Hi, next project: a folding quadcopter for thermal inspection. The buyers check roofs, solar farms and power lines. They work alone from a van and want to be flying within a minute of opening the case, gloves on and no tools. They need a 640 x 512 thermal picture, a zoom view, a wide view and a laser range to 1,200 m, all on a stabilised head that looks straight down and 45 degrees up.

Their permits stop at 2 kg take-off mass, and within that it must lift 379 g of accessories. Without accessories I want 0.66 h of hover. Folded, with propellers on, it goes into a case pocket of 300 x 190 x 160 mm. It works in rain (IP43) and starts at -10 °C, with up to 15 minutes to warm up. It must survive a 5 g landing at full mass, and the battery must stay in at 10 g. It has to sense obstacles ahead, behind, above and below, in the dark too. Pictures come off by USB-C or microSD card.

We'll build 12,000 a year. The mechanical parts, so without motors, cells, cameras and electronics, should cost under $150 a set. Remember that we're a plastics moulder with an assembly line. Our tools have side slides but no lifters, and they won't fill a broad section thinner than 0.95 mm.

# The design

**What the brief means in newtons**

- Flying mass is 1,619 g, so 379 g of accessories makes 1,998 g. Hover takes 1.62 x 9.81 / 4 = 4.0 N a rotor on average.
- A 5 g landing on four feet is 2.0 x 9.81 x 5 / 4 = 25 N a foot on average. With the accessories on the nose, a front foot takes about 5 x 6.7 = 34 N.
- The battery weighs about 520 g, so 10 g pulls it with 51 N. I take 52 N.

**Design decisions**

1. **Hover time sets the propeller.** At 272 mm diameter the ideal hover power is about 84 W for four rotors. With real losses and about 17 W of electronics I expect 180 W. Four cells hold 4 x 3.72 V x 8.07 Ah = 120 Wh, which gives 0.67 h. A 203 mm propeller would fold more easily, but ideal power rises to 113 W and hover drops to about 0.5 h.

2. **Direct-drive outrunners.** At 700 rpm/V a motor gives 0.0136 N m an ampere. Full thrust of 8.5 N at 7,500 rpm takes 9.7 A, or 0.13 N m. The drive is rated at 0.12 N m steady and 0.2 N m peak, so full thrust is for bursts. 7,500 rpm needs 10.7 V plus the windings' drop, below the pack's 14.88 V. Two flanged 4 x 9 x 4 bearings carry each shaft.

3. **The arms fold in two storeys.** The motors stand about 156 and 164 mm from their pins, and the pins are only 137 mm apart along the fuselage. At one height the folded arms would collide. The rear hinge therefore lies 44 mm lower. Its arm swings forward 128.5 degrees first, then the front arm swings back 107.5 degrees above it. High front arms need long legs, low rear arms only short feet. The blades pivot on their hubs and fold along the arms, so propellers stay on in the case.

4. **A hinge that holds itself open.** A separate lock on each arm is one more thing to do in gloves, and can be forgotten. Instead a spring presses two face cams together. The worst folding load is on a rear arm, whose rotor leans 9.6 degrees from the pin: 8.5 N x sin 9.6° x 0.164 m + 0.13 N m = 0.36 N m, and 0.43 at peak motor torque. The spring gives 130 N on ramps that rise 1.8 mm in 27 degrees: 130 x 1.8 mm / 0.471 = 0.50 N m without friction, about 0.46 once play is taken up. At the peak that leaves 7%, and a spring's force may scatter by 10%: it has to be raised or toleranced closer, or the friction left out here shown to last under vibration. Moving an arm by hand should take about 7 N at the motor.

5. **Moulded arms.** Each arm is a root and a hollow beam in PA6-GF30, joined by a bonded 24 mm spigot. Carbon tubes would be lighter, but need fittings at both ends and don't suit $150 a set. A 34 N landing bends the 15 x 17 mm beam, 1.2 mm thick, with 34 x 122 = 4,150 N mm, about 16 MPa.

6. **The camera head hangs in the nose.** The fuselage is about 103 mm deep, and the head reaches 86 mm below its damper plate. Slung under the belly, that makes 189 mm against 160 allowed, and the belly blocks the view up. In the nose the head pitches from 45 degrees up to 135 down, and its corners stay over 15 mm off the ground. Three direct-drive motors of 0.02 N m steady turn it. Imbalance takes 0.003 N m, and reaching 200 deg/s in 0.05 s takes about 0.005 in pitch and 0.01 in yaw. Four silicone dampers carry it.

7. **The battery slides in from behind**, along a tunnel in the mid frame. Two sprung acetal latches hold it. One barb alone takes 52 N over 12.4 x 3.9 mm of root, about 1 MPa. Two 10 W foils warm the cells.

8. **One frame carries everything.** The mid frame is PA6-GF30 with 1.4 mm walls and has tunnel, electronics bay and hinge forks in one moulding. Without lifters there can be no hidden ledges, so the upper deck's hooks catch in windows through the flanks.

9. **Rain outside, heat out.** A fan blows over a die-cast sink and out through belly slots behind mesh with 0.4 mm openings. Rings of the same mesh lie under the rotor caps, whose 3.5 mm vents alone would admit a 1 mm wire. Foam closes the wires' windows in the fuselage and, glued round the wires, each beam between their coil and the motor. Silicone covers close the ports.

10. **Sensing.** Radars look ahead, behind, up and down through plastic. Four stereo cameras and four fisheyes add daylight vision all round.

**Bought parts**

Mainly motor stators and magnet rings, bearings, cells, cameras, rangefinder, radars, radio module, fan, contact block, circlips, screws.

**Cables**

- Three phase wires, a light lead and an antenna coax run through each arm and round its knuckle. A loose coil in the beam holds 25 mm to spare for folding.
- Gimbal cables pass through hollow shafts, where they only twist.

**Making**

- Shells, covers and battery case: injection moulded PC-ABS, flame-retardant for the battery.
- Frame, arms, legs, hubs and blades: injection moulded PA6-GF30. Blades keep 0.95 mm until they taper to their edges. The frame's hinge-pin holes are drilled in line afterwards.
- Hinge pins and cams: metal injection moulded 420 steel, hardened.
- Gimbal links, head and heat sink: die-cast A380.
- Motor bases and caps: turned 6061-T6. Shafts: turned 303.
- Brackets and plates: blanked 5052, the camera carrier also bent.
- Port covers and dampers: compression-moulded silicone.
- Latches and catch pins: injection-moulded acetal. Lenses: injection-moulded polycarbonate.
- Springs: coiled wire. Hinge bushes: blanked 304.
- Circuit boards: FR4, varnished.

**Assembly and service**

1. Build the motors, with the rotor pressed on last so that no force passes the balls.
2. Fit motor, light, antenna and leg to each beam, push the foam along the wires from the root's end and glue it in, bond the root, drop in the closed hinge cartridge.
3. Seat the arms in the frame and push the hinge pins in from below.
4. Fit contact block, motor controller and radio, then main board and cooler.
5. Plug and close the top, then the belly.
6. Hang the gimbal on two pegs and two screws. Both screws are reached from below once the connector cover and the gimbal board are off, and the gimbal then comes off as one unit.
7. Slide in the battery and twist on the propellers.

**Check against the brief**

- Take-off under 2 kg with 379 g: missed once parts scatter. The estimate is 1,998 g, and 1% on the 432 g of cells alone is 4.3 g, more than the 2 g to spare. The top shell's wall is 1.1 mm, because at 1.2 mm it would weigh about 2.6 g more and take the aircraft over 2 kg. The whole scatter and the weight of the changes below have to be worked out and that much taken off the frame and covers, which costs stiffness.
- Lifting 379 g: missed. The accessory nuts are over the nose, so a front rotor then hovers at about 6.7 N of its 8.5 N. That leaves little for gusts. The nuts and the accessory socket must change places with the satellite antenna, which lies about midway between front and rear rotors, and the front motors must give about twice their new hover thrust in bursts: 2 x (5.0 + 3.7 / 4) = 12 N. Both the layout and the motors have to be worked out. Hinges, satellite reception and the upper fisheyes' view then need a check.
- 0.66 h hover: missed once a landing reserve is kept; down to an empty pack, to be tested. The estimate is 0.67 h with no reserve. The controller lands the aircraft by itself at 10% charge, which is 12 Wh or 4 minutes of hover. That leaves 0.67 x 0.9 = 0.60 h. Question to the buyer: may the 0.66 h count down to an empty pack?
- Case pocket: met. About 251 mm long, at most 166 wide over the blades (2 x (59 + 9.5 + 14.2)), about 147 high, against 300 x 190 x 160.
- Flying within a minute: to be tested. No tools are needed, but the arms fold in a fixed order. The test must be done in gloves, as the 8 mm power button stands only 0.2 mm proud.
- View down and 45 degrees up: met in a level hover by the head's travel, 45 up to 135 down. A nose-down lean into wind comes off the 45, and the stops lie only 3 degrees further; how far they must move has to be worked out. At 45 up the nose may shade the thermal picture's upper edge, and the front propellers may show in the corners of the wide view; to be tested.
- Thermal picture and wide view: met by the bought modules' ratings, 640 x 512 and 85 degrees. How still the head holds the picture is to be tested.
- Zoom view and 1,200 m range: missed with catalogue modules, because both must be made smaller. Who can make them in the drawn size, and with what zoom and range, has to be worked out.
- IP43: to be tested. A 1 mm wire would pass the lift motors' 3.5 mm vents, but not the 0.4 mm openings of the mesh under them, nor the 0.5 mm gap at the rotor's lower rim. The arm roots' wire windows are open, but foam glued round the wires closes each beam between their coil and the motor, so that the windows lead only to insulated wire. The windings and circuit boards are varnished. The fuselage, motor heat behind the mesh and the foam's tightness need a test.
- -10 °C start: to be tested. 432 g of cells through 20 K at 20 W takes about 7 minutes.
- 5 g landing: to be tested. The wires' window in each arm root is weaker than the beam, and its stress under 34 N has to be worked out.
- Battery at 10 g: to be tested; the barb stress is low.
- Obstacles in the dark: to be tested. The sides have no radar.
- USB-C and microSD: to be tested. The main board carries a USB-C socket on top and a card socket underneath, both just behind the tail flap. A plug's body of 12.4 x 6.5 mm passes through the 18 x 9.4 mm port.
- $150 a set: not costed; it has to be, for 12,000 sets a year, before release. Moulded arms and frame, moulded steel cams and tools without lifters serve it.
- Service: front legs and arm roots are bonded, so a broken front leg means a new arm. The battery case is welded shut.

**Open points**

- The model that follows still lacks the moved nuts, socket and antenna, front thrust and a lighter frame and covers.
- Zoom camera and rangefinder have to be found in the drawn size, and hover with a reserve needs the buyer's word.
- The hinge spring's margin, the place of the head's pitch stops and the cost of a set have to be settled.
- All of them hold up its release.

design.py (build123d, millimetres) builds the pieces and their assembly, and ends with product, the parts list, where each made piece names the folder of its shop programs. Part 1 of 4:

FILE: design.py
"""Folding thermal inspection quadcopter with a three-axis nose gimbal."""

import functools
from collections import namedtuple
from math import acos, cos, degrees, hypot, radians, sin, tan

from build123d import *


# Airframe coordinates: x to the left, y aft, z up in level flight. On its feet the aircraft stands nose up.
STANCE, FLOOR = 4, -2.5
DRAFT = 0.7
WALL = 1.4
FRAME_FILLET, FILLET = WALL / 2, 0.6  # where walls meet inside the frame, and inside the thinner mouldings

# Fuselage: y, then half widths at the belly, the chine, the flank's top and the seam, and the height of the waistband
SEAM, RIM, CHINE = 117, 42, 72
NOSE, TAIL = -117, 115.5
FRAME_ROWS = [
    (NOSE, 28, 31, 32, 40, 112.5),
    (-107, 28.5, 32, 33.5, 42.3, 112),
    (-92, 29, 33, 34.3, 43.7, 111.5),
    (-58, 30, 34, 34.8, 43.7, 111.5),
    (-38, 30.7, 34.2, 34.9, 42.6, 111),
    (-26, 31.2, 34.3, 35, 39.4, 110),
    (-14, 31.7, 34.4, 35, 36.7, 109.5),
    (20, 33.2, 34.5, 35, 36.4, 111),
    (62, 33.9, 34.3, 34.8, 35.6, 113),
    (126, 33.2, 33.5, 34, 34.6, 115.5),
]
# Top shell at the same stations: height of the side crease, half width and height of the top's edge
SHELL_ROWS = [
    (128, 29, 133), (126.5, 29, 135.5), (126, 28.5, 137), (125, 28, 137.5), (125, 27.5, 137.5),
    (127, 27, 137.5), (130, 26.5, 137.5), (130.5, 26, 137), (130.5, 25.5, 136), (130, 25.5, 134.5),
]
SHELL_WALL, CROWN = 1.1, 2
TAIL_RADIUS, TAIL_CENTRE = 70, 52.6
TUNNEL_FLOOR, TUNNEL_END = 65.6, 113.8
DECK_UNDER = TUNNEL_FLOOR - 1.5
NOSE_UNDER, BAY_BACK, BAY_FRONT, BAY_HALF, BAY_ROOF = 109, -39, -111.2, 27, 124
CHEEK_TOP = -72
FOOT_NOTCH_HALF, FOOT_NOTCH_TOP, FOOT_NOTCH_END = 23.4, 46.4, -15.5
NOSE_SCREWS = [(37.3, -110.6), (36.9, -89.3)]
NOSE_SCREW_SEAT = 114.4
BELLY_SCREWS = [(26.8, -28.3), (28.6, 20.3), (28.8, 73), (27.8, 110.6)]
BELLY_STUDS = [(25.2, 58)]
BELLY_SCREW_SEAT, BELLY_STUD_SEAT, BELLY_BOSS = 41.8, 39.4, 43.2
HOOKS, HOOK_WIDTH, HOOK_CATCH = (14, 90), 4, 108.5
CATCH_RIB, RUNNER = 102.3, 19
LATCH_FRONT, LATCH_BACK, LATCH_LOW, LATCH_HIGH = 106, 112, 91.6, 111.6
PORT_HALF, PORT_LOW, PORT_HIGH = 9, 49.6, 59
TETHER_D, TETHER_BARB, TETHER_TRAVEL, FLAP_TETHER, CAP_TETHER = 1.6, 2.6, 4, (11.2, 56), -9.4
TUNNEL_SEAL = (-26.5, -23, 80)  # front, back and top

# Belly cover
BELLY_FLAT, BELLY_STRIP, BELLY_EAR = 36.5, 20.2, 40.6
BELLY_PLAN = [(30.5, -38), (31.7, -14), (33.2, 20), (34, 66.5, 9), (49.6, 80.2, 5), (49.2, 102, 6), (22, 122.2, 65)]
LOWER_FISHEYES, FISHEYE_D, FISHEYE_BARREL = (-2.3, 106), 15.6, 11
GRILLE_Y, GRILLE_SIDE, GRILLE_RISE, SLOT_PITCH, SLOT_WIDTH = 29, 32.5, 2.6, 2.8, 1.4
GRILLE_SLOTS = (24, 22.5, 19.5, 13)
LOUVRE_FIRST, LOUVRE_PITCH, LOUVRE_COUNT = 9.3, 3.33, 12
LAMP_Y, LAMP_SPACING, LAMP_D = 58, 12.8, 11
RADOME_Y, RADOME_SIZE = 79, (40, 20.5)
RIB_FIRST, RIB_PITCH = 12.6, 2.65
RIB_FIELDS = [[(19.2, -14.4, 1), (19.2, 5.8, 0.5)], [(20.1, 91.2, 0.5), (20.1, 115.4, 1), (0, 119.6, 45)]]
SHOULDER_PLAN = [(33.8, 74, 1), (48.2, 82.5, 2), (48, 101, 5), (33.8, 112, 1)]
SHOULDER_SCREW, SHOULDER_FACE, SHOULDER_CREASE = (44.3, 87.3), 37.2, (42, 99.5, 118)

# Top
STROBE_Y, UPPER_FISHEYES, PORT_CAP_Y, PORT_CAP = -49, (17, 103.5), -90, (15, 25)
ACCESSORY_NUT, SQUEEZE = (31, -88.5), 0.25  # by so much a side, rubber plugs are larger than their openings
STEREO_FRONT, STEREO_REAR, STEREO_POST, STEREO_BAR = (32, 122.5, 11.6), (27.4, 124.5, 8), 21.3, 2.6
UPPER_DECK, UPPER_DECK_SPAN, DECK_RIB = (117.2, 118.4), (-33.8, 109), 3.6
UPPER_DECK_SCREWS = [(24, -30), (24, 22), (24, 100)]

# Boards and cooling
MAIN_Z, MAIN_THICK, MAIN_HALF, MAIN_SPAN = 52.4, 1.2, 22.3, (-8, 118.5)
SINK_SCREWS, MAIN_SCREWS = [(19, 2), (19, 48.5)], [(14, 111.5)]
DRIVER_Z, DRIVER_THICK, DRIVER_SPAN, DRIVER_SCREWS = 58.6, 1.6, (53, 107), [(19, 68), (19, 88)]
RADIO_Z, RADIO_THICK, RADIO_HALF, RADIO_SPAN, RADIO_SCREWS = 59.2, 1, 19, (7, 43), [(15.5, 11), (15.5, 39)]
SATELLITE_Z, SATELLITE_THICK, SATELLITE_HALF, SATELLITE_SPAN, SATELLITE_SCREWS = 122.4, 1, 20, (24, 94), [(16.5, 27.5), (16.5, 90.5)]
SINK_PLATE, SINK_FIN, FAN_SIDE, FAN_HOLES, FAN_Z = (48.6, 50.2), 41.5, 25, 20, (38.6, 45.6)
SINK_SPAN, GAP_PAD, SWITCH_HIGH, LAMP_BACK = (-1.4, 62.4), 0.8, 1.1, BELLY_FLAT + 2  # GAP_PAD: a 1 mm pad as it is squeezed
RADIO_MODULE, RADIO_MODULE_Y = (20, 22, 2.5), 21
POST, POST_PLAY = (11.4, 3.4), 0.7  # the sink's posts rise through the main board: x, y and the height of what they cool
SINK_POSTS = [(11.8, 58.9, DRIVER_Z - SWITCH_HIGH), (-11.8, 58.9, DRIVER_Z - SWITCH_HIGH), (0, 12.5, RADIO_Z - RADIO_MODULE[2])]
CONTACT_SCREWS, CONTACT_FOOT, CONTACT_Z = [(13, -24.5)], (56.5, 59), 91.35

# Battery, 158.4 x 74.3 x 50.7 over cap and latches
PACK_FRONT, PACK_LENGTH, PACK_HALF, PACK_OVER, PACK_LOW, PACK_HEIGHT = -34, 158.4, 30, 74.3, 66, 50.7
PACK_MID, PACK_WALL = PACK_LOW + PACK_HEIGHT / 2, 1.2
CELL, CELL_FRONT, FOIL = (54, 116, 11), -22, 0.3
LATCH_TRAVEL, LATCH_RIB, LATCH_SEAT, LATCH_FACE = 3, 12, (104.2, 101.6), PACK_HALF - PACK_WALL - 0.35
LATCH_CORNER = 0.9  # it clears the lid's fillets
LATCH_BOX, LATCH_RAILS = (96.7, 113.2, LATCH_LOW, 113), (99.5, 109)  # its guided body in y and z, and the rails over and under it

# Arms: pin, heading, forward tilt of the pin, the beam's offset from the pin, seam, kink and roll at the seam,
# place and reach of the folding bumper, angle of the first motor screw, swing to the folded stop
Arm = namedtuple("Arm", "pin heading tilt offset seam kink roll bumper reach screw swing hand")
FRONT = Arm((43, -43, 89.5), -20, 5, 0, 33, 4, 4.5, 100.5, 7, 90, 107.5, -1)
REAR = Arm((42, 94, 45.2), 40.4, 1.5, 5.8, 41.4, 2.9, 9.6, 65, 6.5, 72, 128.5, 1)
KNUCKLE_D, KNUCKLE_HIGH, KNUCKLE_PLAY, NECK_STOP = 15, 16, 0.2, 7.7
BEAM_LENGTH, BEAM_ROOT, BEAM_TIP, BEAM_WALL, SPIGOT = 122.5, (15, 17), (13.8, 14), 1.2, 24
POD_D, POD_OFFSET, POD_HALF, POD_SEAT = 29.4, 6.7, 7.3, 5
ROOT_FACET = [(23, 0.5), (18, 4.6), (6, 0.5)]  # the crease under a root: distance from the seam, depth
HINGE_SCREWS, LUG_UNDER = [(37, -48), (39.5, -34.5)], 84
LUG_CORING = (36.2, -30.8)
JAW_FILLET = 0.5  # at the root of each jaw, as large as the knuckle leaves room for
FOLD_RIB = (40.78, 78)  # in the rear fork: its edge stops the folded arm
JAW_PLAN = [(28, 57), (50.5, 79.5, 7), (50.3, 102, 6), (33.4, 114), (28, 114.1)]
LUG_PLAN = [(33, -57.2), (44, -57), (48, -54, 2), (47.5, -36, 4), (40, -29.5, 3), (33, -23)]
# Legs, in the motor's coordinates: z, centre x and y, length, width, corner radius
LEG_ROWS = [(-12.3, 0, 0, 29.2, 29.2, 14.4), (-14.3, 0, 0, 28.8, 28.8, 14.2), (-17.5, -1.2, -1.4, 24, 22, 10.6),
            (-23, -2.2, -2.7, 20.5, 15.6, 7.6), (-40, -4.2, -3.6, 17, 13.2, 6.4), (-93.9, -10.5, -6.9, 11.5, 10.5, 5.1)]
FOOT_ROWS = [*LEG_ROWS[:2], (-16.3, 2.2, 0.7, 22.5, 22, 10.6), (-19, 5.4, 1.7, 15.5, 14.5, 7), (-24, 6.6, 2.2, 12.6, 12, 5.8), (-38.2, 7.3, 2.4, 10.4, 10, 4.8)]
LEG_SCREW_SEAT, LEG_LEAN = -13.3, (3.6, 5)  # the front leg's lean, aft and inboard
LEG_PEGS, LEG_PEG = (150, 300), 2.6  # they centre a front leg in its pod

# Hinge cartridge, packed with molybdenum disulphide grease
PIN_D, PIN_NECK, PIN_FLATS, PIN_KEY, PIN_TIP, PIN_SINK = 4, 5.4, 4.2, 1.4, 18.9, 1.8
PIN_FLANGE, PIN_ARM, PIN_TURN = (14, 6, 1.4), 3.6, 70  # a lever in the frame's pocket: its size, its middle off the pin, its angle to the open arm
# Rotor torque and the leaning thrust fold an arm with 0.36 N m at full speed and 0.43 at the peak. 130 N on ramps of 39 degrees hold
# 0.46 N m with all play taken up and no friction. Greased, 1.1 N m, 7 N at the motor, lifts the cams over; dry (friction 0.3) 2.3 N m:
# the sliding cam is keyed 6 from the axis, and would lock only from a friction of 0.5. Open or folded, the cams rest on a ramp.
CAM_D, CAM_SLEEVE, CAM_TRACK, CAM_FLOOR, CAM_BASE, SLIDER_BASE = 11.2, 6, 7.8, -0.1, 1.8, 1
CAM_EAR = (6.25, 2.4, 2.5)  # reach, width, and height over the cam's back
CAM_RISE, CAM_RAMP, CAM_LOBE, CAM_REST = 1.8, 27, 71.5, 13  # height, then degrees: a ramp, a lobe at half its height, the open arm's way up the ramp
CAM_LIFT, SLIDER_TURN = CAM_RISE * CAM_REST / CAM_RAMP, PIN_TURN + CAM_LOBE - CAM_REST
CAM_TOP = CAM_FLOOR + CAM_BASE + SLIDER_BASE + CAM_RISE + CAM_LIFT + 0.02
SLEEVE_END, HINGE_CLIP = KNUCKLE_HIGH - CAM_FLOOR, (5.7, 8.3, 0.7)  # DIN 471, 6 mm: groove, outside, thickness; with 0.5 of sleeve beyond it, it bears 460 N
BUSH_D, BUSH_BORE, BUSH_THICK = 11.5, CAM_SLEEVE + 0.1, 1.2
BUSH_Z = SLEEVE_END - 0.5 - HINGE_CLIP[2] - BUSH_THICK

# Outrunners: base diameter and flange, top of the bearing tube, screw circle and thread
Motor = namedtuple("Motor", "base flange tube circle thread")
LIFT_MOTOR, GIMBAL_MOTOR = Motor(26, 3.2, 12, 21.5, 2), Motor(24, 3, 9, 18, 1.6)
SHAFT_D, BEARING_D, BEARING_WIDE, BEARING_SEAT, TUBE_D = 4, 9, 4, 1.8, 11  # F684ZZ
BEARING_BORE, SHAFT_WAY, LINK_WAY, LEAD_IN, WAVE = BEARING_D - 0.01, 5, 3.2, 0.3, 0.4  # WAVE: a wave washer's fitted height
ROTOR_D, ROTOR_BORE, CAP_UNDER, CAP_TOP, CAP_HUB = 28.6, 26.6, 13.8, 16.4, 17.4
CAP_MESH = (ROTOR_BORE - 0.2, 16, 0.2)  # outside, inside and thickness of the ring under the cap's vents
SPRING_PILOT = (5.1, 0.8)  # the propeller spring's end coil grips it, and stays on when the propeller comes off
GIMBAL_MOTOR_LONG, BELL_BORE, BELL_UNDER = 13, 22.2, 10.4

# Propellers, sold as 11 inch: radius, leading and trailing edge, thickness, blade angle
PROP_D, PIVOT, BLADE_Z, BLADE_ROOT = 272, 9.5, 26.3, (9, 2.8)
BLADE_NOSE, BLADE_TAIL, RIVET_D, RIVET_HEAD = 0.4, 0.3, (3, 2.4), (5, 0.5)  # edge thicknesses; a rivet's shoulder and tail, and its flat head
GATE_FLAT = 0.6  # on a blade's eye: the gate's vestige stands on it, clear of the hub's column
BLADE_LEAST = 0.95  # the mould fills no thinner wall, so the section keeps this thickness until it tapers to its edges
BLADE_ROWS = [(15, 4.5, -4.5, 2.8, 0), (18, 7.4, -4.9, 2.7, 5), (21.5, 10.3, -6.8, 2.5, 11), (26, 11, -10.2, 2.3, 16),
              (32, 11.3, -12.9, 2.1, 18.5), (40, 11.5, -14.2, 2, 18.5), (62, 11.1, -13, 1.7, 15), (82, 10.4, -11.5, 1.5, 12),
              (102, 9.6, -9.9, 1.3, 10), (114.5, 8.5, -9.4, 1.2, 9), (121.5, 6, -9.6, 1.1, 8.5), (127.5, 2.1, -9.9, 1.1, 8),
              (132.5, -2.3, -10.2, 1, 8), (PROP_D / 2 - 0.4, -5.8, -10.4, 1, 8)]
PROP_ANGLES = (56, -60.2, -38, 40)
MOUNT_D, MOUNT_TOP, MOUNT_SCREW, LEDGE, LUG_TOP, BAYONET = 19, 22, 11.6, 20.3, 20.9, 75
HUB_STEM, HUB_PLATE, HUB_CAP, SPRING_POCKET = 9.4, (23.5, 24.9), (28.1, 29.1), 23.2
LUG_CCW, LUG_CW = (7.6, 3.4), (6.8, 4.4)  # reach and width: neither hub enters the other's mount

# Gimbal
HEAD_CENTRE, HEAD_HALF, HEAD_WALL = (0, -95.7, 52), (27.8, 27.5, 25.4), 1.2
ROLL_SLANT, YOKE_IN, YOKE_OUT, YOKE_BAR, ROLL_FACE = 30, 28.2, 34, (34.6, 40), 51
YAW_FACE, BASE_TOP, BASE_BACK, BASE_FOOT = 111, (119.5, 121.2), -41.4, (44.4, 46)
DAMPERS, BASE_PEGS, FOOT_SCREWS = [(17.5, -102.5), (17.5, -70)], [(10, -86)], [(9, -19.3)]
BASE_PEG, YAW_STOP, YAW_LUG = 3, 48, (15, 3, 5)  # the lug's distance from the axis, its thickness and width
ROLL_LUG, PITCH_RANGE, PITCH_STOP, OVERTRAVEL = (14, 9, 36, 39.5), (-45, 135), (9, 2), 3  # the lug's radius, width and span; the pin's radius and size
DAMPER_BORE, DAMPER_WALL, DAMPER_BUTTON, CATCH_GAP = 3, 0.7, 1.4, 1.5
COVER_PLAN, COVER_SCREW, COVER_BOARD = (22.6, -47.8, -16.2), (18.7, -22.5), 40.4
HEAD_SCREW, HEAD_SCREW_SEAT = (22, 21.7), -16.5
CARRIER_Z, CARRIER_THICK, CARRIER_SCREWS = -13, 2, [(1.5, -16), (-6, -4), (14, -2.4)]
THERMAL_AT, ZOOM_AT, WIDE_AT, RANGER_AT = (10.8, 11.5), (-11.5, 11), (12.5, -13), (-11.5, -16)
MODULE_PEG = 2  # two pegs locate each camera on the carrier
MODULE_PEGS = {"thermal": [(5.5, 6.5), (16, 15)], "wide": [(9, -9.5), (16, -15.5)], "zoom": [(-5.6, 5), (-5.6, 15.5)], "ranger": [(-8.2, -15.4), (-4.2, -15.4)]}


def corner(before, at, after):
    """The unit vectors from a corner to its neighbours, and half the angle between them."""
    u, v = ((Vector(*p[:2]) - Vector(*at[:2])).normalized() for p in (before, after))
    return u, v, acos(max(-1, min(1, u.dot(v)))) / 2


def around(points):
    return zip(points[-1:] + points[:-1], points, points[1:] + points[:1])


def sketch(points, z=0, on=Plane.XY):
    """A face through corners (x, y) or (x, y, radius), at height z over a plane."""
    bends, edges = [], []
    for before, at, after in around(points):
        u, v, half = corner(before, at, after)
        tip, r = Vector(*at[:2], z), at[2] if len(at) > 2 else 0
        bends.append((tip + u * r / tan(half), tip + (u + v).normalized() * (r / sin(half) - r), tip + v * r / tan(half)))
    for bend, following in zip(bends, bends[1:] + bends[:1]):
        if (bend[0] - bend[2]).length > 1e-6:
            edges.append(Edge.make_three_point_arc(*bend))
        if (bend[2] - following[0]).length > 1e-6:
            edges.append(Edge.make_line(bend[2], following[0]))
    return on * Face(Wire(edges))


def inset(points, by):
    """The same outline, moved inward all round."""
    turning = sum(a[0] * b[1] - a[1] * b[0] for _, a, b in around(points))
    moved = []
    for before, at, after in around(points):
        u, v, half = corner(before, at, after)
        convex = 1 if v.cross(u).Z * turning > 0 else -1
        p = Vector(*at[:2]) + (u + v).normalized() * convex * by / sin(half)
        moved.append((p.X, p.Y, max(at[2] - convex * by, 0.2) if len(at) > 2 and at[2] else 0))
    return moved


def both(half):
    """An outline or a list of places, with its mirror image across x = 0."""
    return list(half) + [(-p[0], *p[1:]) for p in reversed(half) if p[0]]


def oblong(length, width, radius=0, at=(0, 0)):
    return [(at[0] + i * length / 2, at[1] + j * width / 2, radius) for i, j in ((1, -1), (1, 1), (-1, 1), (-1, -1))]


def between(x0, x1, y0, y1, radius=0):
    return oblong(abs(x1 - x0), abs(y1 - y0), radius, ((x0 + x1) / 2, (y0 + y1) / 2))


def polar(radius, angle):
    return radius * cos(radians(angle)), radius * sin(radians(angle))


def circle_of(count, diameter, first=0):
    return [polar(diameter / 2, first + k * 360 / count) for k in range(count)]


def stack(levels, on=Plane.XY, mode=Mode.ADD):
    """Joins outlines (z, corners) by straight lines."""
    return loft([sketch(points, z, on) for z, points in levels], ruled=True, mode=mode)


def slab(points, z0, z1, draft=0, on=Plane.XY, mode=Mode.ADD):
    """Extrudes an outline from z0 to z1; it narrows by the draft angle on the way."""
    if not draft:
        return extrude(sketch(points, z0, on), z1 - z0, on.z_dir, mode=mode)
    return stack([(z0, points), (z1, inset(points, abs(z1 - z0) * tan(radians(draft))))], on, mode)


def pegs(spots, z0, z1, d, draft=0, on=Plane.XY):
    """Round bosses or holes of diameter d at z0 that narrow toward z1."""
    long, way = abs(z1 - z0), on.z_dir * (1 if z1 > z0 else -1)
    planes = [Plane(on.from_local_coords((*spot[:2], z0)), x_dir=on.x_dir, z_dir=way) for spot in spots]
    if draft:
        return [Solid.make_cone(d / 2, d / 2 - long * tan(radians(draft)), long, plane) for plane in planes]
    return [Solid.make_cylinder(d / 2, long, plane) for plane in planes]


def drilled(spots, z0, z1, d, on=Plane.XY):
    """Blind holes with the point of a 118 degree drill."""
    point = d / 2 / tan(radians(59)) * (1 if z1 > z0 else -1)
    hole = Solid.revolve(sketch([(0, z0), (d / 2, z0), (d / 2, z1), (0, z1 + point)], on=Plane.XZ), 360, Axis.Z)
    return [Location(on) * Pos(*spot[:2]) * hole for spot in spots]


def spin(profile, at=Location(), mode=Mode.ADD):
    """Revolves corners (radius, z) about the z axis of a place."""
    return revolve(at * sketch(profile, on=Plane.XZ), Axis(at.position, Plane(at).z_dir), mode=mode)


def cut(*solids):
    add([s for group in solids for s in (group if isinstance(group, list) else [group])], mode=Mode.SUBTRACT)


def sharp(shape, inside=True, least=40):
    """A shape's inside corners, or its outside ones: the edges where its faces meet at more than so many degrees."""
    met = {}
    for face in shape.faces():
        for edge in face.edges():
            met.setdefault(edge, []).append((face.normal_at(edge @ 0.5), edge % 0.5))
    pairs = {edge: sides for edge, sides in met.items() if len(sides) == 2}
    return ShapeList(edge for edge, ((a, heading), (b, _)) in pairs.items() if a.get_angle(b) > least and (a.cross(b).dot(heading) < 0) == inside)


def rounded(solid, radius, where):
    """A solid with a radius on those of its outside corners whose middle lies there."""
    return solid.solid().fillet(radius, [edge for edge in sharp(solid.solid(), False) if where(edge @ 0.5)])


def left_and_right(solid):
    return [solid, solid.mirror(Plane.YZ)]


def row_at(rows, at):
    """The row at a station, on curves through the given rows that never overshoot them."""
    steps = [b[0] - a[0] for a, b in zip(rows, rows[1:])]
    rates = [[(v - u) / h for u, v in zip(a, b)] for a, b, h in zip(rows, rows[1:], steps)]
    slopes = [rates[0], *([2 * p * q / (p + q) if p * q > 0 else 0 for p, q in zip(a, b)] for a, b in zip(rates, rates[1:])), rates[-1]]
    k = max([0] + [i for i, h in enumerate(steps) if (at - rows[i][0]) / h > 0])
    t, h = (at - rows[k][0]) / steps[k], steps[k]
    return [(1 + 2 * t) * (1 - t) ** 2 * a + t * (1 - t) ** 2 * h * p + t * t * (3 - 2 * t) * b + t * t * (t - 1) * h * q
            for a, b, p, q in zip(rows[k], rows[k + 1], slopes[k], slopes[k + 1])]


def stations(first, last, count):
    return [first + (last - first) * k / (count - 1) for k in range(count)]


def flowing(faces):
    return Solid.make_loft([face.outer_wire() for face in faces])


def mirrored(piece, plane):
    with BuildPart() as part:
        add(piece.mirror(plane))
    return part.part


def sided(place, side):
    """A place on the left, or its mirror image for the mirrored piece on the right."""
    p = Plane(place)
    flip = lambda v: (side * v.X, v.Y, v.Z)
    return Location(Plane(flip(p.origin), x_dir=flip(p.x_dir), z_dir=flip(p.z_dir)))


# Planes whose heights are y and x: sketches on them are (z, x) and (y, z)
AFT, SIDE = Plane.ZX, Plane.YZ
O = [(0, 0)]


def across(points):
    """Corners (x, z) as corners on the plane AFT."""
    return [(p[1], p[0], *p[2:]) for p in points]


def hinge_place(arm):
    """On the left: the knuckle's lower face, z along the pin and x along the open arm."""
    return Pos(arm.pin) * Rot(arm.tilt, 0, 0) * Rot(0, 0, arm.heading)


def seam_place(arm, hand=1):
    return Pos(arm.seam, hand * arm.offset, KNUCKLE_HIGH / 2) * Rot(0, arm.kink, 0) * Rot(hand * arm.roll, 0, 0)


def pod_place(hand=1):
    return Pos(BEAM_LENGTH, hand * POD_OFFSET, POD_SEAT)


def pin_place(arm):
    """The hinge pin and the cam that is keyed on it, turned so that the sliding cam stands on the ramp and presses the open arm against its stop."""
    return hinge_place(arm) * Rot(0, 0, arm.hand * PIN_TURN)


# ---------------------------------------------------------------- fuselage

def frame_section(y):
    _, belly, chine, flank, seam, band = row_at(FRAME_ROWS, y)
    return both([(belly - 0.2 * (chine - belly), RIM - 6), (chine, CHINE, 40), (flank, band - 4.5), (seam - 0.15, band), (seam + 0.1, SEAM + 4)])


def shell_section(y):
    seam = row_at(FRAME_ROWS, y)[4]
    _, crease, top, edge = row_at([(f[0], *s) for f, s in zip(FRAME_ROWS, SHELL_ROWS)], y)
    return both([(seam + 0.15, SEAM - 4), (seam - 0.5, crease, 4), (top, edge, 9), (0, edge + CROWN, 200)])


def crown(y):
    """The height of the top shell on the centre line."""
    return shell_section(y)[3][1] - 0.5


@functools.cache
def hull(section, wall=0.0):
    """The frame's or the top shell's skin, or the room a wall inside it."""
    past = wall / 2
    return flowing([sketch(across(inset(section(y), wall)), y, AFT) for y in stations(NOSE - past, FRAME_ROWS[-1][0] + past, 36)])


def tail_round(wall, z0, z1, draft=0):
    """All that lies ahead of the rounded tail."""
    arc = pegs([(0, TAIL_CENTRE)], z0, z1, 2 * (TAIL_RADIUS - wall), draft)[0]
    return arc + slab(between(-60, 60, -130, TAIL_CENTRE), z0, z1, mode=Mode.PRIVATE).solid()


BAY_PLAN = between(-BAY_HALF, BAY_HALF, BAY_FRONT, BAY_BACK - 0.5, 3)


@functools.cache
def gimbal_bay(wall=0.0):
    """The room for the gimbal: under the nose, between the cheeks, and up into the nose."""
    top, slope = NOSE_UNDER + wall, (CHEEK_TOP - BAY_BACK) / (NOSE_UNDER - RIM)
    cheek = lambda z: BAY_BACK + slope * (z - RIM) + 1.1 * wall
    pocket = both([(BAY_HALF + 0.8, BAY_BACK + 0.5, 2), (BAY_HALF + 0.8, -46, 5), (33, -54.5, 5), (33, -80)])
    with BuildPart() as bay:
        slab([(-130, 30), (cheek(30), 30), (cheek(top), top), (-130, top)], -60, 60, on=SIDE)
        slab(inset(pocket, -wall), RIM - 8, top, 0.6)
        slab(inset(BAY_PLAN, -wall), NOSE_UNDER - 2, BAY_ROOF + wall, 1.5)
    return bay.part


@functools.cache
def lower_bay(wall=0.0):
    """The electronics bay under the battery tunnel."""
    plan = both([(29.2, BAY_BACK + 2, 2), (30.3, -14), (31.8, 20), (32.4, 62), (32, 112.9, 2), (16, 121, 60)])
    return slab(inset(plan, -wall), RIM - 1, DECK_UNDER + wall, 0.6, mode=Mode.PRIVATE)


def hinge_slot(arm):
    """The fork that an arm's knuckle turns in, on the left; its closed side is the stop for the open arm."""
    stop = arm.hand * (arm.offset + NECK_STOP + 0.02)
    flank = 35 if arm is FRONT else 34.3
    on = Plane(Pos(arm.pin) * Rot(arm.tilt, 0, 0))
    edge = lambda x: (x, stop / cos(radians(arm.heading)) + x * tan(radians(arm.heading)))
    x0 = flank - arm.pin[0]
    plan = [edge(x0), edge(14), (14, -45 * arm.hand), (x0 + 0.3, -45 * arm.hand)]
    low, high, lean = -KNUCKLE_PLAY, KNUCKLE_HIGH + KNUCKLE_PLAY, tan(radians(0.55))
    jaws = [(-15, low + 15 * lean), (15, low - 15 * lean), (15, high + 17 * lean), (-15, high - 13 * lean)]
    slot = slab(plan, -2, high + 2, on=on, mode=Mode.PRIVATE) & (Location(on) * slab(across(jaws), -50, 50, on=AFT, mode=Mode.PRIVATE))
    return rounded(slot, JAW_FILLET, lambda p: p.X < flank + 0.5 and abs(on.to_local_coords(p).Z - KNUCKLE_HIGH / 2) > 1)


WIRE_WINDOWS = [between(-54.8, -45, 94.6, 100, 1), between(99, 107, 50.4, 56, 1)]


def flank_windows():
    """Openings through the left flank: the arms' wires, the deck's hooks and the battery's latch."""
    windows = [between(-52, -45.2, 94.8, 99.8, 1), WIRE_WINDOWS[1]]  # behind its seal the front one is shorter, and leaves the gimbal bay's wall whole
    # With no lifters in the mould, the hooks catch in windows through the flank instead of under hidden ledges
    windows += [between(y - HOOK_WIDTH / 2 - 0.2, y + HOOK_WIDTH / 2 + 0.2, HOOK_CATCH - 3, HOOK_CATCH) for y in HOOKS]
    windows += [between(LATCH_FRONT - 0.4, TUNNEL_END + 3, LATCH_LOW - 0.4, LATCH_HIGH + 0.4, 1)]
    cored = [between(-54.8, -47, z, z + 2.2, 0.8) for z in (89.4, 103)]  # the ribs between them are the front arm's stop
    return [slab(inset(w, -0.25), 56, x, 0.6, SIDE, Mode.PRIVATE).solid() for group_, x in ((windows, 31.6), (WIRE_WINDOWS[:1], 33.3), (cored, 35.2)) for w in group_]


def port_window():
    """The port, and beside it the hole for the flap's tether."""
    port = slab(across(between(-PORT_HALF, PORT_HALF, PORT_LOW, PORT_HIGH, 2)), 118, 130, on=AFT, mode=Mode.PRIVATE).solid()
    return [port, *pegs(across([FLAP_TETHER]), 118, 130, TETHER_D + 0.2, on=AFT)]


def flange_plan():
    return oblong(*PIN_FLANGE[:2], 1, (PIN_ARM, 0))


def pin_key(arm, grown=0.0):
    """The pocket for a hinge pin's flange: upright walls under a roof that leans with the pin."""
    place = pin_place(arm) * Pos(0, 0, -PIN_SINK)
    upright = Plane(Pos(place.position) * Rot(0, 0, arm.heading + arm.hand * PIN_TURN))
    long, wide, _ = PIN_FLANGE
    walls = slab(oblong(long + 0.6 + 2 * grown, wide + 0.18 + 2 * grown, 1, (PIN_ARM, 0)), -5, 2, 0.6, upright, Mode.PRIVATE)
    return (walls & slab(oblong(40, 40), -10, grown, on=Plane(place), mode=Mode.PRIVATE)).solid()


def jaw_pocket(grown=0.0):
    """It cores a front hinge's upper jaw out from inside."""
    plan = [(33.6, -56), (40.8, -55.6, 1), (40.8, -48, 1), (39.2, -46, 1), (39, -39, 1), (36, -31), (33.6, -31)]
    return slab(inset(plan, -grown), SEAM, 107.8 - grown, 1, mode=Mode.PRIVATE).solid()


def pin_holes(arm):
    """The hinge pin's holes, drilled in line through both jaws."""
    on = Plane(pin_place(arm))
    return drilled(O, -6, PIN_TIP + 0.1, PIN_D + 0.1, on) + pegs(O, -6, 2, PIN_NECK + 0.1, on=on)


@functools.cache
def frame_moulding():
    bay = rounded(gimbal_bay(), FRAME_FILLET, lambda p: p.Z > BAY_ROOF - 0.1)
    hood = slab(inset(BAY_PLAN, 0.2 - WALL), SEAM - 1, BAY_ROOF + WALL, 1.5, mode=Mode.PRIVATE)
    with BuildPart() as collar:  # the bay's wall where it rises from the nose's floor
        slab(between(-BAY_HALF - 3, BAY_HALF + 3, NOSE + 1, -56), NOSE_UNDER + WALL / 2, NOSE_UNDER + WALL)
        slab(inset(BAY_PLAN, -WALL), NOSE_UNDER - 2, BAY_ROOF + WALL, 1.5)
        fillet(sharp(collar.part).filter_by_position(Axis.Z, NOSE_UNDER + WALL - 0.1, SEAM), FRAME_FILLET)
    with BuildPart() as room:
        add(hull(frame_section, WALL))
        slab(between(-60, 60, -130, 130), 20, TUNNEL_FLOOR, mode=Mode.SUBTRACT)
        cut(gimbal_bay(WALL), left_and_right(slab([(29, -60), (40, -60), (40, -48.4), (29, -48.4)], 50, NOSE_UNDER + WALL - 0.1, 0.6, mode=Mode.PRIVATE).solid()))
        fillet([edge for edge in sharp(room.part, False) if (edge @ 0.5).Z < TUNNEL_FLOOR + 0.1 and (edge @ 0.5).Y < TUNNEL_END], FRAME_FILLET)
        cut(collar.part)
    with BuildPart() as forks:
        upper = [(33, -57.6), (44.5, -57.4), (48.6, -54, 2), (48.2, -36, 4), (40.4, -28.8, 3), (33, -22.4)]
        blend = [(33, -59), (40, -58.4), (42.6, -55, 2), (41.6, -39, 3), (37.5, -27, 3), (33, -21)]
        slab(LUG_PLAN, LUG_UNDER, 104)
        stack([(103.5, upper), (107.4, upper), (112.5, blend)])
        roof = [(28, 61), (33, 66, 1), (33, 109, 1), (30, 111.5), (28, 111.5)]
        stack([(RIM, JAW_PLAN), (65, JAW_PLAN), (66.8, roof)])
        cut(hinge_slot(FRONT), hinge_slot(REAR))
        slab(between(FOLD_RIB[1] - 1, FOLD_RIB[1] + 1, RIM + 1, 62.5), 33, FOLD_RIB[0], 0.6, SIDE)
    with BuildPart() as frame:
        add(hull(frame_section))
        add(tail_round(0, RIM, SEAM, -0.6), mode=Mode.INTERSECT)
        slab(between(-40, 40, TUNNEL_END, 130), TUNNEL_FLOOR, SEAM + 1, mode=Mode.SUBTRACT)
        add(left_and_right(forks.part))
        cut(bay)
        add(rounded(hood, FRAME_FILLET + WALL, lambda p: p.Z > BAY_ROOF))
        cut(bay, room.part & Solid.make_box(200, 300, SEAM + 0.5, Plane((-100, -150, 0))), rounded(lower_bay(), FRAME_FILLET, lambda p: p.Z > DECK_UNDER - 0.1))
        slab(between(-FOOT_NOTCH_HALF, FOOT_NOTCH_HALF, -45, -34), RIM - 1, FOOT_NOTCH_TOP, mode=Mode.SUBTRACT)
        # Bosses under the tunnel's floor
        for x, y in BELLY_SCREWS[:-1]:
            wall = row_at(FRAME_ROWS, y)[1] - 0.7
            web = slab([(wall, y - 2), (wall, y + 2), (x - 2, y + 2, 1.9), (x - 2, y - 2, 1.9)], BELLY_BOSS, DECK_UNDER + 0.5, -0.6, mode=Mode.PRIVATE)
            add(left_and_right(web.solid()))
        hanging = [(BELLY_STUDS + BELLY_SCREWS[-1:], BELLY_BOSS), (SINK_SCREWS + MAIN_SCREWS, MAIN_Z + MAIN_THICK), (DRIVER_SCREWS, DRIVER_Z + DRIVER_THICK),
                   (RADIO_SCREWS, RADIO_Z + RADIO_THICK), (CONTACT_SCREWS, CONTACT_FOOT[1]), (FOOT_SCREWS, BASE_FOOT[1])]
        add([boss for spots, z in hanging for boss in pegs(both(spots), z, DECK_UNDER + 0.5, 4, -0.6)])
        cut([hole for spots, z in hanging + [(BELLY_SCREWS[:-1], BELLY_BOSS)] for hole in pegs(both(spots), z, min(z + 6.2, TUNNEL_FLOOR - 0.5), 1.6)])
        # Guide ribs and runners for the battery, and the ribs that its latches catch behind
        ribs = [between(PACK_HALF + 0.2, 33.5, y, y + 1.7) for y in (-2, 34, 68)] + [between(PACK_HALF + 0.2, 33, CATCH_RIB - 0.25, CATCH_RIB + 1.7)]
        lean = lambda rib: [(x + 0.4 * (1 if x < 32 else 1.5), y + 0.38 * (1 if y < rib[1][1] else -1), 0) for x, y, _ in rib]
        add([r for rib in ribs for r in left_and_right(stack([(TUNNEL_FLOOR - 0.5, rib), (104, lean(rib))], mode=Mode.PRIVATE).solid())])
        add(left_and_right(slab(between(RUNNER - 1, RUNNER + 1, TUNNEL_SEAL[1] + 1, 112), TUNNEL_FLOOR - 0.1, PACK_LOW - 0.1, mode=Mode.PRIVATE).solid()))
        # Wells for the top shell's screws, and seats for the gimbal's base
        add(pegs(both(NOSE_SCREWS), SEAM - 1, NOSE_UNDER + 1, 5.8, -DRAFT) + pegs(both(BASE_PEGS), BASE_TOP[1] + 2, BAY_ROOF + 0.5, 6, -1))
        cut(pegs(both(NOSE_SCREWS), NOSE_UNDER - 1, NOSE_SCREW_SEAT, 3.9, DRAFT), pegs(both(NOSE_SCREWS), NOSE_UNDER, SEAM, 1.9), pegs(both(BASE_PEGS), 118, 127, BASE_PEG + 0.1))
        # Pilots for the hinge covers, and pockets that key the hinge pins
        add(pegs(both([SHOULDER_SCREW]), RIM + 0.5, SHOULDER_FACE + 2.6, 3.8, DRAFT))
        cut(pegs(both(HINGE_SCREWS), LUG_UNDER - 1, LUG_UNDER + 4.5, 1.35), pegs(both([SHOULDER_SCREW]), SHOULDER_FACE, RIM + 2.4, 1.35))
        cut(pegs(both([LUG_CORING]), LUG_UNDER - 1, LUG_UNDER + 4.6, 3.2, 1))
        cut([w for room_ in [pin_key(FRONT), pin_key(REAR), jaw_pocket(), *flank_windows()] for w in left_and_right(room_)], port_window())
        # Ahead of the battery the floor is open for the contact block and the wires
        slab(both([(28.2, -36.9), (28.2, -31.4, 1), (16.5, -31.4), (16.5, -27.5, 1)]), DECK_UNDER - 1, TUNNEL_FLOOR + 1, mode=Mode.SUBTRACT)
    return frame.part


def make_mid_frame():
    with BuildPart() as frame:
        add(frame_moulding())
        cut([hole for arm in (FRONT, REAR) for bore in pin_holes(arm) for hole in left_and_right(bore)])
    return frame.part


def top_seats():
    """The top shell's round seats: y, diameter of the raised ring, of the recess in it and of the hole."""
    return [(y, FISHEYE_D + 3, FISHEYE_D + 0.2, FISHEYE_BARREL + 0.2) for y in UPPER_FISHEYES] + [(STROBE_Y, 17, 0, LAMP_D + 0.2)]


def make_top_shell():
    with BuildPart() as shell:
        add(hull(shell_section))
        slab(between(-60, 60, NOSE - 2, TAIL), SEAM, 150, mode=Mode.INTERSECT)
        for y, ring, _, _ in top_seats():
            add(pegs([(0, y)], crown(y) - 0.9, crown(y) + 1, ring + 1, 20))
        add(pegs([(0, TAIL - 1.6)], crown(TAIL) - 0.6, crown(TAIL) + 4.5, 2.8, 3))
        cut(hull(shell_section, SHELL_WALL))
        with BuildPart(mode=Mode.PRIVATE) as bosses:
            add(pegs(both(NOSE_SCREWS), SEAM - 1, 140, 3.8, -DRAFT) + pegs(both(UPPER_DECK_SCREWS), UPPER_DECK[1] + 2.4, 140, 4, -DRAFT))
            add(pegs(both([ACCESSORY_NUT]), 127.5, 140, 6.4, -DRAFT))
            for y, ring, _, _ in top_seats():
                add(pegs([(0, y)], crown(y) - 1.8, 142, ring - 0.6, -DRAFT))
            slab(oblong(PORT_CAP[0] + 0.4, PORT_CAP[1] + 0.4, 7.4, (0, PORT_CAP_Y)), crown(PORT_CAP_Y) - 4.4, 142, -DRAFT)
            add(hull(shell_section, SHELL_WALL / 2), mode=Mode.INTERSECT)
        add(bosses.part)
        cut(pegs(both(NOSE_SCREWS), SEAM - 2, SEAM + 5, 1.35), pegs(both(UPPER_DECK_SCREWS), 118, 132.5, 1.7, 0.5))
        cut(pegs(both([ACCESSORY_NUT]), 128.6, 142, 4))
        for y, _, recess, hole in top_seats():
            cut(pegs([(0, y)], 130, 145, hole), pegs([(0, y)], crown(y) - 0.3, 145, recess) if recess else [])
        slab(oblong(PORT_CAP[0] - 2.4, PORT_CAP[1] - 2.4, 6, (0, PORT_CAP_Y)), crown(PORT_CAP_Y) - 3.2, 145, mode=Mode.SUBTRACT)
        slab(oblong(3.4, 9.2, 1.6, (0, PORT_CAP_Y)), 125, 145, mode=Mode.SUBTRACT)
        cut(pegs([(0, PORT_CAP_Y + CAP_TETHER)], 125, 145, TETHER_D + 0.2))
    return shell.part


def fascia_plan(front):
    """A fascia's outline across the fuselage."""
    top = shell_section(NOSE if front else TAIL)[1:4]
    if not front:
        return both([(top[0][0] + 0.35, SEAM), *top])
    _, _, _, flank, seam, band = FRAME_ROWS[0]
    return both([(flank + 1.7, NOSE_UNDER, 2), (seam - 0.1, band, 2), *top])


@functools.cache
def fascia_body(front, wall=0.0):
    """The bowed end of the fuselage, with the flat lands that carry the stereo lenses."""
    y, way, land, bow, half = (NOSE, -1, 1.8, 7.4, 27) if front else (TAIL, 1, 1.8, 7, 22)
    plan = both([(50, y - 3 * way), (50, y + way * (land - wall)), (half, y + way * (land - wall), 8), (half / 2.4, y + way * (bow - wall), 1.85 * half)])
    with BuildPart() as body:
        slab(across(inset(fascia_plan(front), wall)), y - way * wall, y + way * 8.5, 7, AFT)
        slab(plan, 100, 145, mode=Mode.INTERSECT)
    return body.part


def fascia_tongues(front):
    """Ribs under the crown and along both flanks reach into the top shell, and locate the fascia for bonding"""
    y, way = (NOSE, -1) if front else (TAIL, 1)
    room = inset(shell_section(y), SHELL_WALL + 0.15)
    ribs = [between(x - 0.5, x + 0.5, room[3][1] - 3.6, 145) for x in (-14, 14)] + [between(side * (room[1][0] - 1.6), side * 50, 120, 121) for side in (1, -1)]
    within = [fascia_body(front, 0.6) & slab(between(-60, 60, y, y + way * 9), 100, 145, mode=Mode.PRIVATE), slab(across(room), y, y - way * 2.5, 3, AFT, Mode.PRIVATE)]
    return [body & slab(across(rib), y - way * 3, y + way * 9, -DRAFT, AFT, Mode.PRIVATE) for rib in ribs for body in within]


def fascia(front):
    y, way, eye = (NOSE, -1, STEREO_FRONT) if front else (TAIL, 1, STEREO_REAR)
    eyes, posts = across(both([eye[:2]])), across(both([(STEREO_POST, eye[1])]))
    with BuildPart() as part:
        add(fascia_body(front))
        add(pegs(eyes, y + way * 1, y + way * 2.4, eye[2] + 3.2, 10, AFT))
        cut(rounded(fascia_body(front, 1.2), FILLET, lambda p: way * (p.Y - y) > 0))
        add([post & fascia_body(front, 0.6) for post in pegs(posts, y, y + way * 6, 3.5, -DRAFT, AFT)])
        add(pegs(posts, y - way * STEREO_BAR, y, 3.5, on=AFT))
        add(fascia_tongues(front))
        cut(pegs(posts, y - way * 3, y + way * 0.9, 1.1, on=AFT), pegs(eyes, y - 5, y + 5, eye[2] + 0.2, on=AFT))
    return part.part


def make_nose_fascia():
    return fascia(True)


def make_tail_fascia():
    return fascia(False)


BRACKET_HOLES = both([(STEREO_POST, 0, 1.6)])


def bracket_plan(eye):
    return oblong(2 * eye[0] + 7, 9, 2)


def stereo_bracket(eye):
    """The bar that keeps a pair of stereo cameras in line"""
    with BuildPart() as bar:
        slab(bracket_plan(eye), 0, 1)
        for x, y, d in BRACKET_HOLES:
            cut(pegs([(x, y)], -1, 2, d))
    return bar.part


def make_front_stereo_bar():
    return stereo_bracket(STEREO_FRONT)


def make_rear_stereo_bar():
    return stereo_bracket(STEREO_REAR)


def make_upper_deck():
    """The battery tunnel's ceiling: it carries the satellite board and hooks the top shell into the frame"""
    low, high = UPPER_DECK
    with BuildPart() as deck:
        slab(both([(32, UPPER_DECK_SPAN[0], 2), (32, UPPER_DECK_SPAN[1], 2)]), low, high)
        # Ribs along both edges and from hook to hook take the battery's weight when the aircraft lies on its back
        add(left_and_right(slab(between(30.6, 31.8, UPPER_DECK_SPAN[0] + 2, UPPER_DECK_SPAN[1] - 2), high - 0.1, high + DECK_RIB, DRAFT, mode=Mode.PRIVATE).solid()))
        for y in HOOKS:
            slab(between(-31, 31, y - 0.6, y + 0.6), high - 0.1, high + 2)
        add(pegs(both(UPPER_DECK_SCREWS), high - 0.5, high + 2.4, 6.8, 3) + pegs(both(SATELLITE_SCREWS), high - 0.5, SATELLITE_Z, 4.2, DRAFT))
        fillet([edge for edge in sharp(deck.part) if abs((edge @ 0.5).X) < 31], FILLET)
        add(left_and_right(slab(between(RUNNER - 0.5, RUNNER + 0.5, -30, 106), low + 0.1, PACK_LOW + PACK_HEIGHT + 0.2, mode=Mode.PRIVATE).solid()))
        cut(pegs(both(UPPER_DECK_SCREWS), low - 1, high + 1, 4.4), pegs(both(UPPER_DECK_SCREWS), low, high + 3, 2.2))
        cut(pegs(both(SATELLITE_SCREWS), SATELLITE_Z + 0.1, low + 0.6, 1.7, 0.6))
        for y in HOOKS:
            wall = row_at(FRAME_ROWS, y)[3] - WALL
            hook = [(wall - 0.3, high + 0.6), (wall - 0.2, HOOK_CATCH - 0.05), (wall + 0.6, HOOK_CATCH - 0.05), (wall + 0.6, HOOK_CATCH - 0.7),
                    (wall - 0.4, HOOK_CATCH - 2.6), (wall - 1.3, HOOK_CATCH - 2.6), (wall - 1.9, low), (31, low), (31, high + 0.6)]
            add(left_and_right(slab(across(hook), y - HOOK_WIDTH / 2, y + HOOK_WIDTH / 2, on=AFT, mode=Mode.PRIVATE).solid()))
    return deck.part


def belly_body(wall=0.0):
    """The belly cover's dish, or the room a wall inside it."""
    plan = inset(both(BELLY_PLAN), wall)
    keel = both([(60, RIM + 4), (60, BELLY_EAR), (33.5, BELLY_EAR, 4), (26.5, BELLY_FLAT + 0.6, 14), (BELLY_STRIP, BELLY_FLAT + 0.5), (BELLY_STRIP - 0.5, BELLY_FLAT)])
    with BuildPart() as body:
        stack([(RIM + wall, plan), (BELLY_EAR - 0.6 + wall / 3, inset(plan, 0.15)), (BELLY_FLAT - 0.5, inset(plan, 2.6))])
        add(slab([(z + wall, x, *r) for x, z, *r in keel], -45, 130, on=AFT, mode=Mode.PRIVATE), mode=Mode.INTERSECT)
        slab(inset(between(-FOOT_NOTCH_HALF, FOOT_NOTCH_HALF, -50, FOOT_NOTCH_END, 2.5), -wall - 0.1), 34, 50, DRAFT, mode=Mode.SUBTRACT)
        grille = inset(oblong(GRILLE_SIDE, GRILLE_SIDE, 6, (0, GRILLE_Y)), 1.2 * wall)
        slab(grille, BELLY_FLAT + 0.2 + wall, BELLY_FLAT - GRILLE_RISE + wall, 30)
        if not wall:
            fillet([edge for edge in sharp(body.part) if abs((edge @ 0.5).Z - BELLY_FLAT) < 0.01], FILLET)
    return body.part


def belly_room(lining=0.0):
    """The room in the belly cover, or inside a lining of it, rounded along its floor."""
    return rounded(belly_body(1.2 + lining), FILLET - lining, lambda p: p.Z < BELLY_FLAT + 2 + lining)


def belly_vents():
    """The outlines of the fan's inlet slots, the two rows beside them and the outlets along both sides."""
    slots = [((SLOT_PITCH * (k + 0.5), GRILLE_Y), SLOT_WIDTH, long) for k, long in enumerate(GRILLE_SLOTS)]
    slots += [((SLOT_PITCH * (k + 0.5), GRILLE_Y + 18.2), SLOT_WIDTH, 2.2) for k in range(6)]
    slots += [((SLOT_PITCH * (k + 0.5), GRILLE_Y - (17.6 if k < 3 else 18.5)), SLOT_WIDTH, 2.2 if k < 3 else 4) for k in range(6)]
    slots += [((22.7, LOUVRE_FIRST + k * LOUVRE_PITCH), 4.6, 2.2) for k in range(LOUVRE_COUNT)]
    return [oblong(wide, long, 0.6, spot) for at, wide, long in slots for spot in both([at])]


def lamp_plan(grown=0.0):
    return oblong(27.6 + 2 * grown, 15 + 2 * grown, 7.4 + grown, (0, LAMP_Y))

def make_belly_cover():
    with BuildPart() as cover:
        add(belly_body())
        for field in RIB_FIELDS:
            slab(both(field), BELLY_FLAT - 1, BELLY_FLAT + 0.2, mode=Mode.SUBTRACT)
        add(pegs([(0, y) for y in LOWER_FISHEYES], BELLY_FLAT + 0.3, BELLY_FLAT - 1.6, FISHEYE_D + 4.6, 30))
        slab(lamp_plan(2), BELLY_FLAT + 0.3, BELLY_FLAT - 1.2, 30)
        slab(between(-22.5, 22.5, 66.8, 90.6, 2), BELLY_FLAT + 0.9, BELLY_FLAT - 0.4, 15)
        add(pegs(both(BELLY_STUDS), BELLY_FLAT + 1.6, BELLY_FLAT, 7.6, 15))
        ribs = [(k, -13.5, 4.5) for k in range(3)] + [(k, 91.6, 116.4 - 1.1 * k) for k in range(4)]
        ribs = [between(RIB_FIRST + k * RIB_PITCH - 0.7, RIB_FIRST + k * RIB_PITCH + 0.7, y0, y1, 0.6) for k, y0, y1 in ribs]
        add([r for rib in ribs for r in left_and_right(slab(rib, BELLY_FLAT + 0.8, BELLY_FLAT - 0.8, 8, mode=Mode.PRIVATE).solid())])
        cut(belly_room())
        with BuildPart(mode=Mode.PRIVATE) as wells:
            add(pegs(both(BELLY_SCREWS + BELLY_STUDS), BELLY_BOSS, BELLY_FLAT, 6.2, -DRAFT))
            add(belly_body(0.6) + Solid.make_box(100, 170, 5, Plane((-50, -40, RIM - 0.3))), mode=Mode.INTERSECT)
            add(lower_bay(-0.1) + Solid.make_box(100, 170, 10, Plane((-50, -40, RIM - 10))), mode=Mode.INTERSECT)
        add(wells.part)
        cut(pegs(both(BELLY_SCREWS), 34, BELLY_SCREW_SEAT, 4.5, DRAFT), pegs(both(BELLY_STUDS), 34, BELLY_STUD_SEAT, 4.5, DRAFT))
        cut(pegs(both(BELLY_SCREWS + BELLY_STUDS), 34, 45, 2.2), pegs(both([SHOULDER_SCREW]), 34, 45, 4.2))
        eyes = [(0, y) for y in LOWER_FISHEYES]
        cut(pegs(eyes, 30, BELLY_FLAT - 0.3, FISHEYE_D + 0.2), pegs(eyes, 30, 40, FISHEYE_BARREL + 0.2))
        slab(lamp_plan(0.1), 30, BELLY_FLAT + 0.2, mode=Mode.SUBTRACT)
        slab(lamp_plan(-0.9), 30, 40, mode=Mode.SUBTRACT)
        slab(oblong(RADOME_SIZE[0] - 1.4, RADOME_SIZE[1] - 4, 1, (0, RADOME_Y)), 30, 40, mode=Mode.SUBTRACT)
        cut([slab(vent, 30, 41, mode=Mode.PRIVATE).solid() for vent in belly_vents()])
    return cover.part


def make_shoulder_cover_left():
    """The cover under a rear hinge."""
    with BuildPart() as cover:
        stack([(BELLY_EAR, SHOULDER_PLAN), (BELLY_EAR - 1, inset(SHOULDER_PLAN, 0.1)), (SHOULDER_FACE, inset(SHOULDER_PLAN, 0.9))])
        slab([(35.8, 93), (46, 93), (46, 100, 3), (35.8, 108)], BELLY_EAR + 1, SHOULDER_FACE + 1.3, 2, mode=Mode.SUBTRACT)
        slab([(35.8, 77.6), (40.4, 80.3), (40.4, 91.6), (35.8, 91.6)], BELLY_EAR + 1, SHOULDER_FACE + 1.3, 2, mode=Mode.SUBTRACT)
        slab(between(-20, 20, -12, 0), 0, -3, on=Plane(Pos(*SHOULDER_CREASE[:2], SHOULDER_FACE) * Rot(0, 0, SHOULDER_CREASE[2]) * Rot(-5, 0, 0)), mode=Mode.SUBTRACT)
        spot = [SHOULDER_SCREW]
        cut(pegs(spot, 30, SHOULDER_FACE + 1.6, 3.9), pegs(spot, 30, 45, 1.9), pegs(spot, SHOULDER_FACE + 2.6, 45, 4.2))
    return cover.part


def make_shoulder_cover_right():
    return mirrored(make_shoulder_cover_left(), Plane.YZ)


def make_hinge_cover_left():
    """It keeps a front hinge's pin in its pocket."""
    plan = [(34.6, -56.8), (44, -56.8), (47.8, -54, 2), (47.3, -36, 4), (40, -29.8, 3), (34.8, -25.2)]
    with BuildPart() as cover:
        slab(plan, LUG_UNDER, LUG_UNDER - 2.4, 6)
        add(pegs([FRONT.pin[:2]], LUG_UNDER - 0.5, LUG_UNDER + 2.05, 3.6, 3))
        cut(pegs(HINGE_SCREWS, 70, LUG_UNDER - 1, 3.5), pegs(HINGE_SCREWS, 70, 90, 1.9))
    return cover.part


def make_hinge_cover_right():
    return mirrored(make_hinge_cover_left(), Plane.YZ)


def make_radome():
    with BuildPart() as cover:
        slab(oblong(*RADOME_SIZE, 2.5), 0, -1.6, 20)
        slab(oblong(RADOME_SIZE[0] - 1.6, RADOME_SIZE[1] - 4.2, 0.9), 0, 0.6)
    return cover.part


def make_lamp_bezel():
    with BuildPart() as bezel:
        slab([(x, y - LAMP_Y, r) for x, y, r in lamp_plan()], 0, -1.3)
        cut(pegs(both([(LAMP_SPACING / 2, 0)]), -2, 1, LAMP_D + 0.2))
    return bezel.part


def make_lamp_lens():
    """For the strobe and both landing lights; the flange lies on z = 0, the light board behind it."""
    r = LAMP_D / 2
    with BuildPart() as lens:
        spin([(4.4, -1), (r + 0.7, -1), (r + 0.7, 0), (r, 0), (r, 3.6, 2.2), (2, 4.6, 5), (0, 4.6), (0, 2.4), (4.3, 1.6, 1)])
    return lens.part


def tether(long):
    """A cover's stem along z, whose barb is pulled through a hole in the shell and keeps the opened cover there"""
    return [(0, 0), (TETHER_D / 2, 0), (TETHER_D / 2, long), (TETHER_BARB / 2, long), (TETHER_BARB / 2, long + 0.4), (0.5, long + 2), (0, long + 2)]


def make_port_cap():
    with BuildPart() as cap:
        stack([(0, oblong(*PORT_CAP, 7.3)), (3.2, oblong(PORT_CAP[0] - 0.8, PORT_CAP[1] - 0.8, 6.9)), (4.2, oblong(PORT_CAP[0] - 3, PORT_CAP[1] - 3, 5.8))])
        slab(inset(oblong(PORT_CAP[0] - 2.4, PORT_CAP[1] - 2.4, 6), -SQUEEZE), 0, -2.4)
        slab(oblong(PORT_CAP[0] - 5.6, PORT_CAP[1] - 5.6, 4.4), -3, 2.4, 2, mode=Mode.SUBTRACT)
        spin(tether(2.8 + 4.45 + TETHER_TRAVEL), Pos(0, CAP_TETHER, 2.8) * Rot(180, 0, 0))
    return cap.part


def make_port_flap():
    """Over the USB-C socket and the card slot; its hollow back leaves a soft rim"""
    opening = across(between(-PORT_HALF, PORT_HALF, PORT_LOW, PORT_HIGH, 2))
    with BuildPart() as flap:
        slab(inset(opening, -SQUEEZE), 118, 125, on=AFT)
        add(pegs([(0, TAIL_CENTRE)], 40, 70, 2 * TAIL_RADIUS + 1), mode=Mode.INTERSECT)
        cut(pegs([(0, TAIL_CENTRE)], 40, 70, 2 * TAIL_RADIUS - 3))
        x, z = FLAP_TETHER
        strap = slab(across(between(PORT_HALF - 1, x + 1.8, z - 1.6, z + 1.6, 1)), 118, 125, on=AFT, mode=Mode.PRIVATE)
        add((strap & pegs([(0, TAIL_CENTRE)], 40, 70, 2 * TAIL_RADIUS + 2)[0]) - pegs([(0, TAIL_CENTRE)], 40, 70, 2 * TAIL_RADIUS + 0.3)[0])
        spin(tether(2.4 + TETHER_TRAVEL), Pos(x, TAIL_CENTRE + TAIL_RADIUS - 0.4, z) * Rot(90, 0, 0))
        slab(inset(opening, 1.4), 118, TAIL_CENTRE + TAIL_RADIUS - 0.9, on=AFT, mode=Mode.SUBTRACT)
        slab(across(between(-4, 4, PORT_LOW + 0.4, PORT_LOW + 2)), 122.5, 124.8, on=AFT)
    return flap.part


@functools.cache
def heat_sink_casting():
    """Under the processor, with posts up to the motor bridges and the radio and a rib down to the landing lights.

    The fan blows through its fins to the belly's side slots
    """
    low, high = SINK_PLATE
    with BuildPart() as sink:
        slab(between(-MAIN_HALF, MAIN_HALF, *SINK_SPAN, 3), low, high)
        for x, y, z in SINK_POSTS:
            slab(oblong(*POST, 0.6, (x, y)), z - GAP_PAD, high - 0.1, -2)
        slab(oblong(LAMP_SPACING + POST[0], POST[1], 0.6, (0, LAMP_Y)), LAMP_BACK + GAP_PAD, low + 0.1, -2)
        add(pegs(both(SINK_SCREWS), high - 0.5, MAIN_Z, 5, 3) + pegs(fan_screws(), low + 0.5, FAN_Z[1], 5.2, 5))
        fins = [between(14.4, MAIN_HALF - 0.2, y - 0.85, y + 0.85, 0.5) for y in stations(LOUVRE_FIRST + LOUVRE_PITCH / 2, 44.3, 11)]
        add([f for fin in fins for f in left_and_right(slab(fin, low + 0.1, SINK_FIN, 2.2, mode=Mode.PRIVATE).solid())])
        cut(pegs(both(SINK_SCREWS), 40, 60, 2.2))
    return sink.part


def make_heat_sink():
    with BuildPart() as sink:
        add(heat_sink_casting())
        cut(pegs(fan_screws(), 40, 60, 2))
    return sink.part


def fan_screws():
    return [p[:2] for p in oblong(FAN_HOLES, FAN_HOLES, at=(0, GRILLE_Y))]


# ---------------------------------------------------------------- arms and hinges

def beam_section(wide, high, at=0.0):
    """A soft hexagon in (y, z), with a ridge along each side."""
    w, h = wide / 2, high / 2
    lean = 0.2 * h
    return [(at + w + 0.08, 0, 4), (at + w - lean, h, 0.26 * wide), (at - w + lean, h, 0.26 * wide),
            (at - w - 0.08, 0, 4), (at - w + lean, -h, 0.26 * wide), (at + w - lean, -h, 0.26 * wide)]


def beam_size(x):
    return [a + (b - a) * x / BEAM_LENGTH for a, b in zip(BEAM_ROOT, BEAM_TIP)]


def beam_bore(x, play=0.0):
    """The beam's hollow, drafted for the long core that leaves toward the root."""
    return beam_section(*(size - 2 * BEAM_WALL - 2 * play - 2 * x * tan(radians(0.6)) for size in BEAM_ROOT))


def root_way(arm):
    """The wires' way through an arm root."""
    return slab(oblong(8, 8, 3, (arm.offset, KNUCKLE_HIGH / 2 - 0.9)), 8.4, arm.seam + SPIGOT + 16, -0.7, SIDE, Mode.PRIVATE)


def root_window(arm):
    """Where the wires leave the root, round the knuckle on the side of the stop."""
    window = slab(across(between(-4, 12.5, 5.4, 10.6, 1.5)), arm.offset + 0.3, 34, -1, AFT, Mode.PRIVATE)
    return window - pegs(O, 0, KNUCKLE_HIGH, KNUCKLE_D - 0.4)[0]
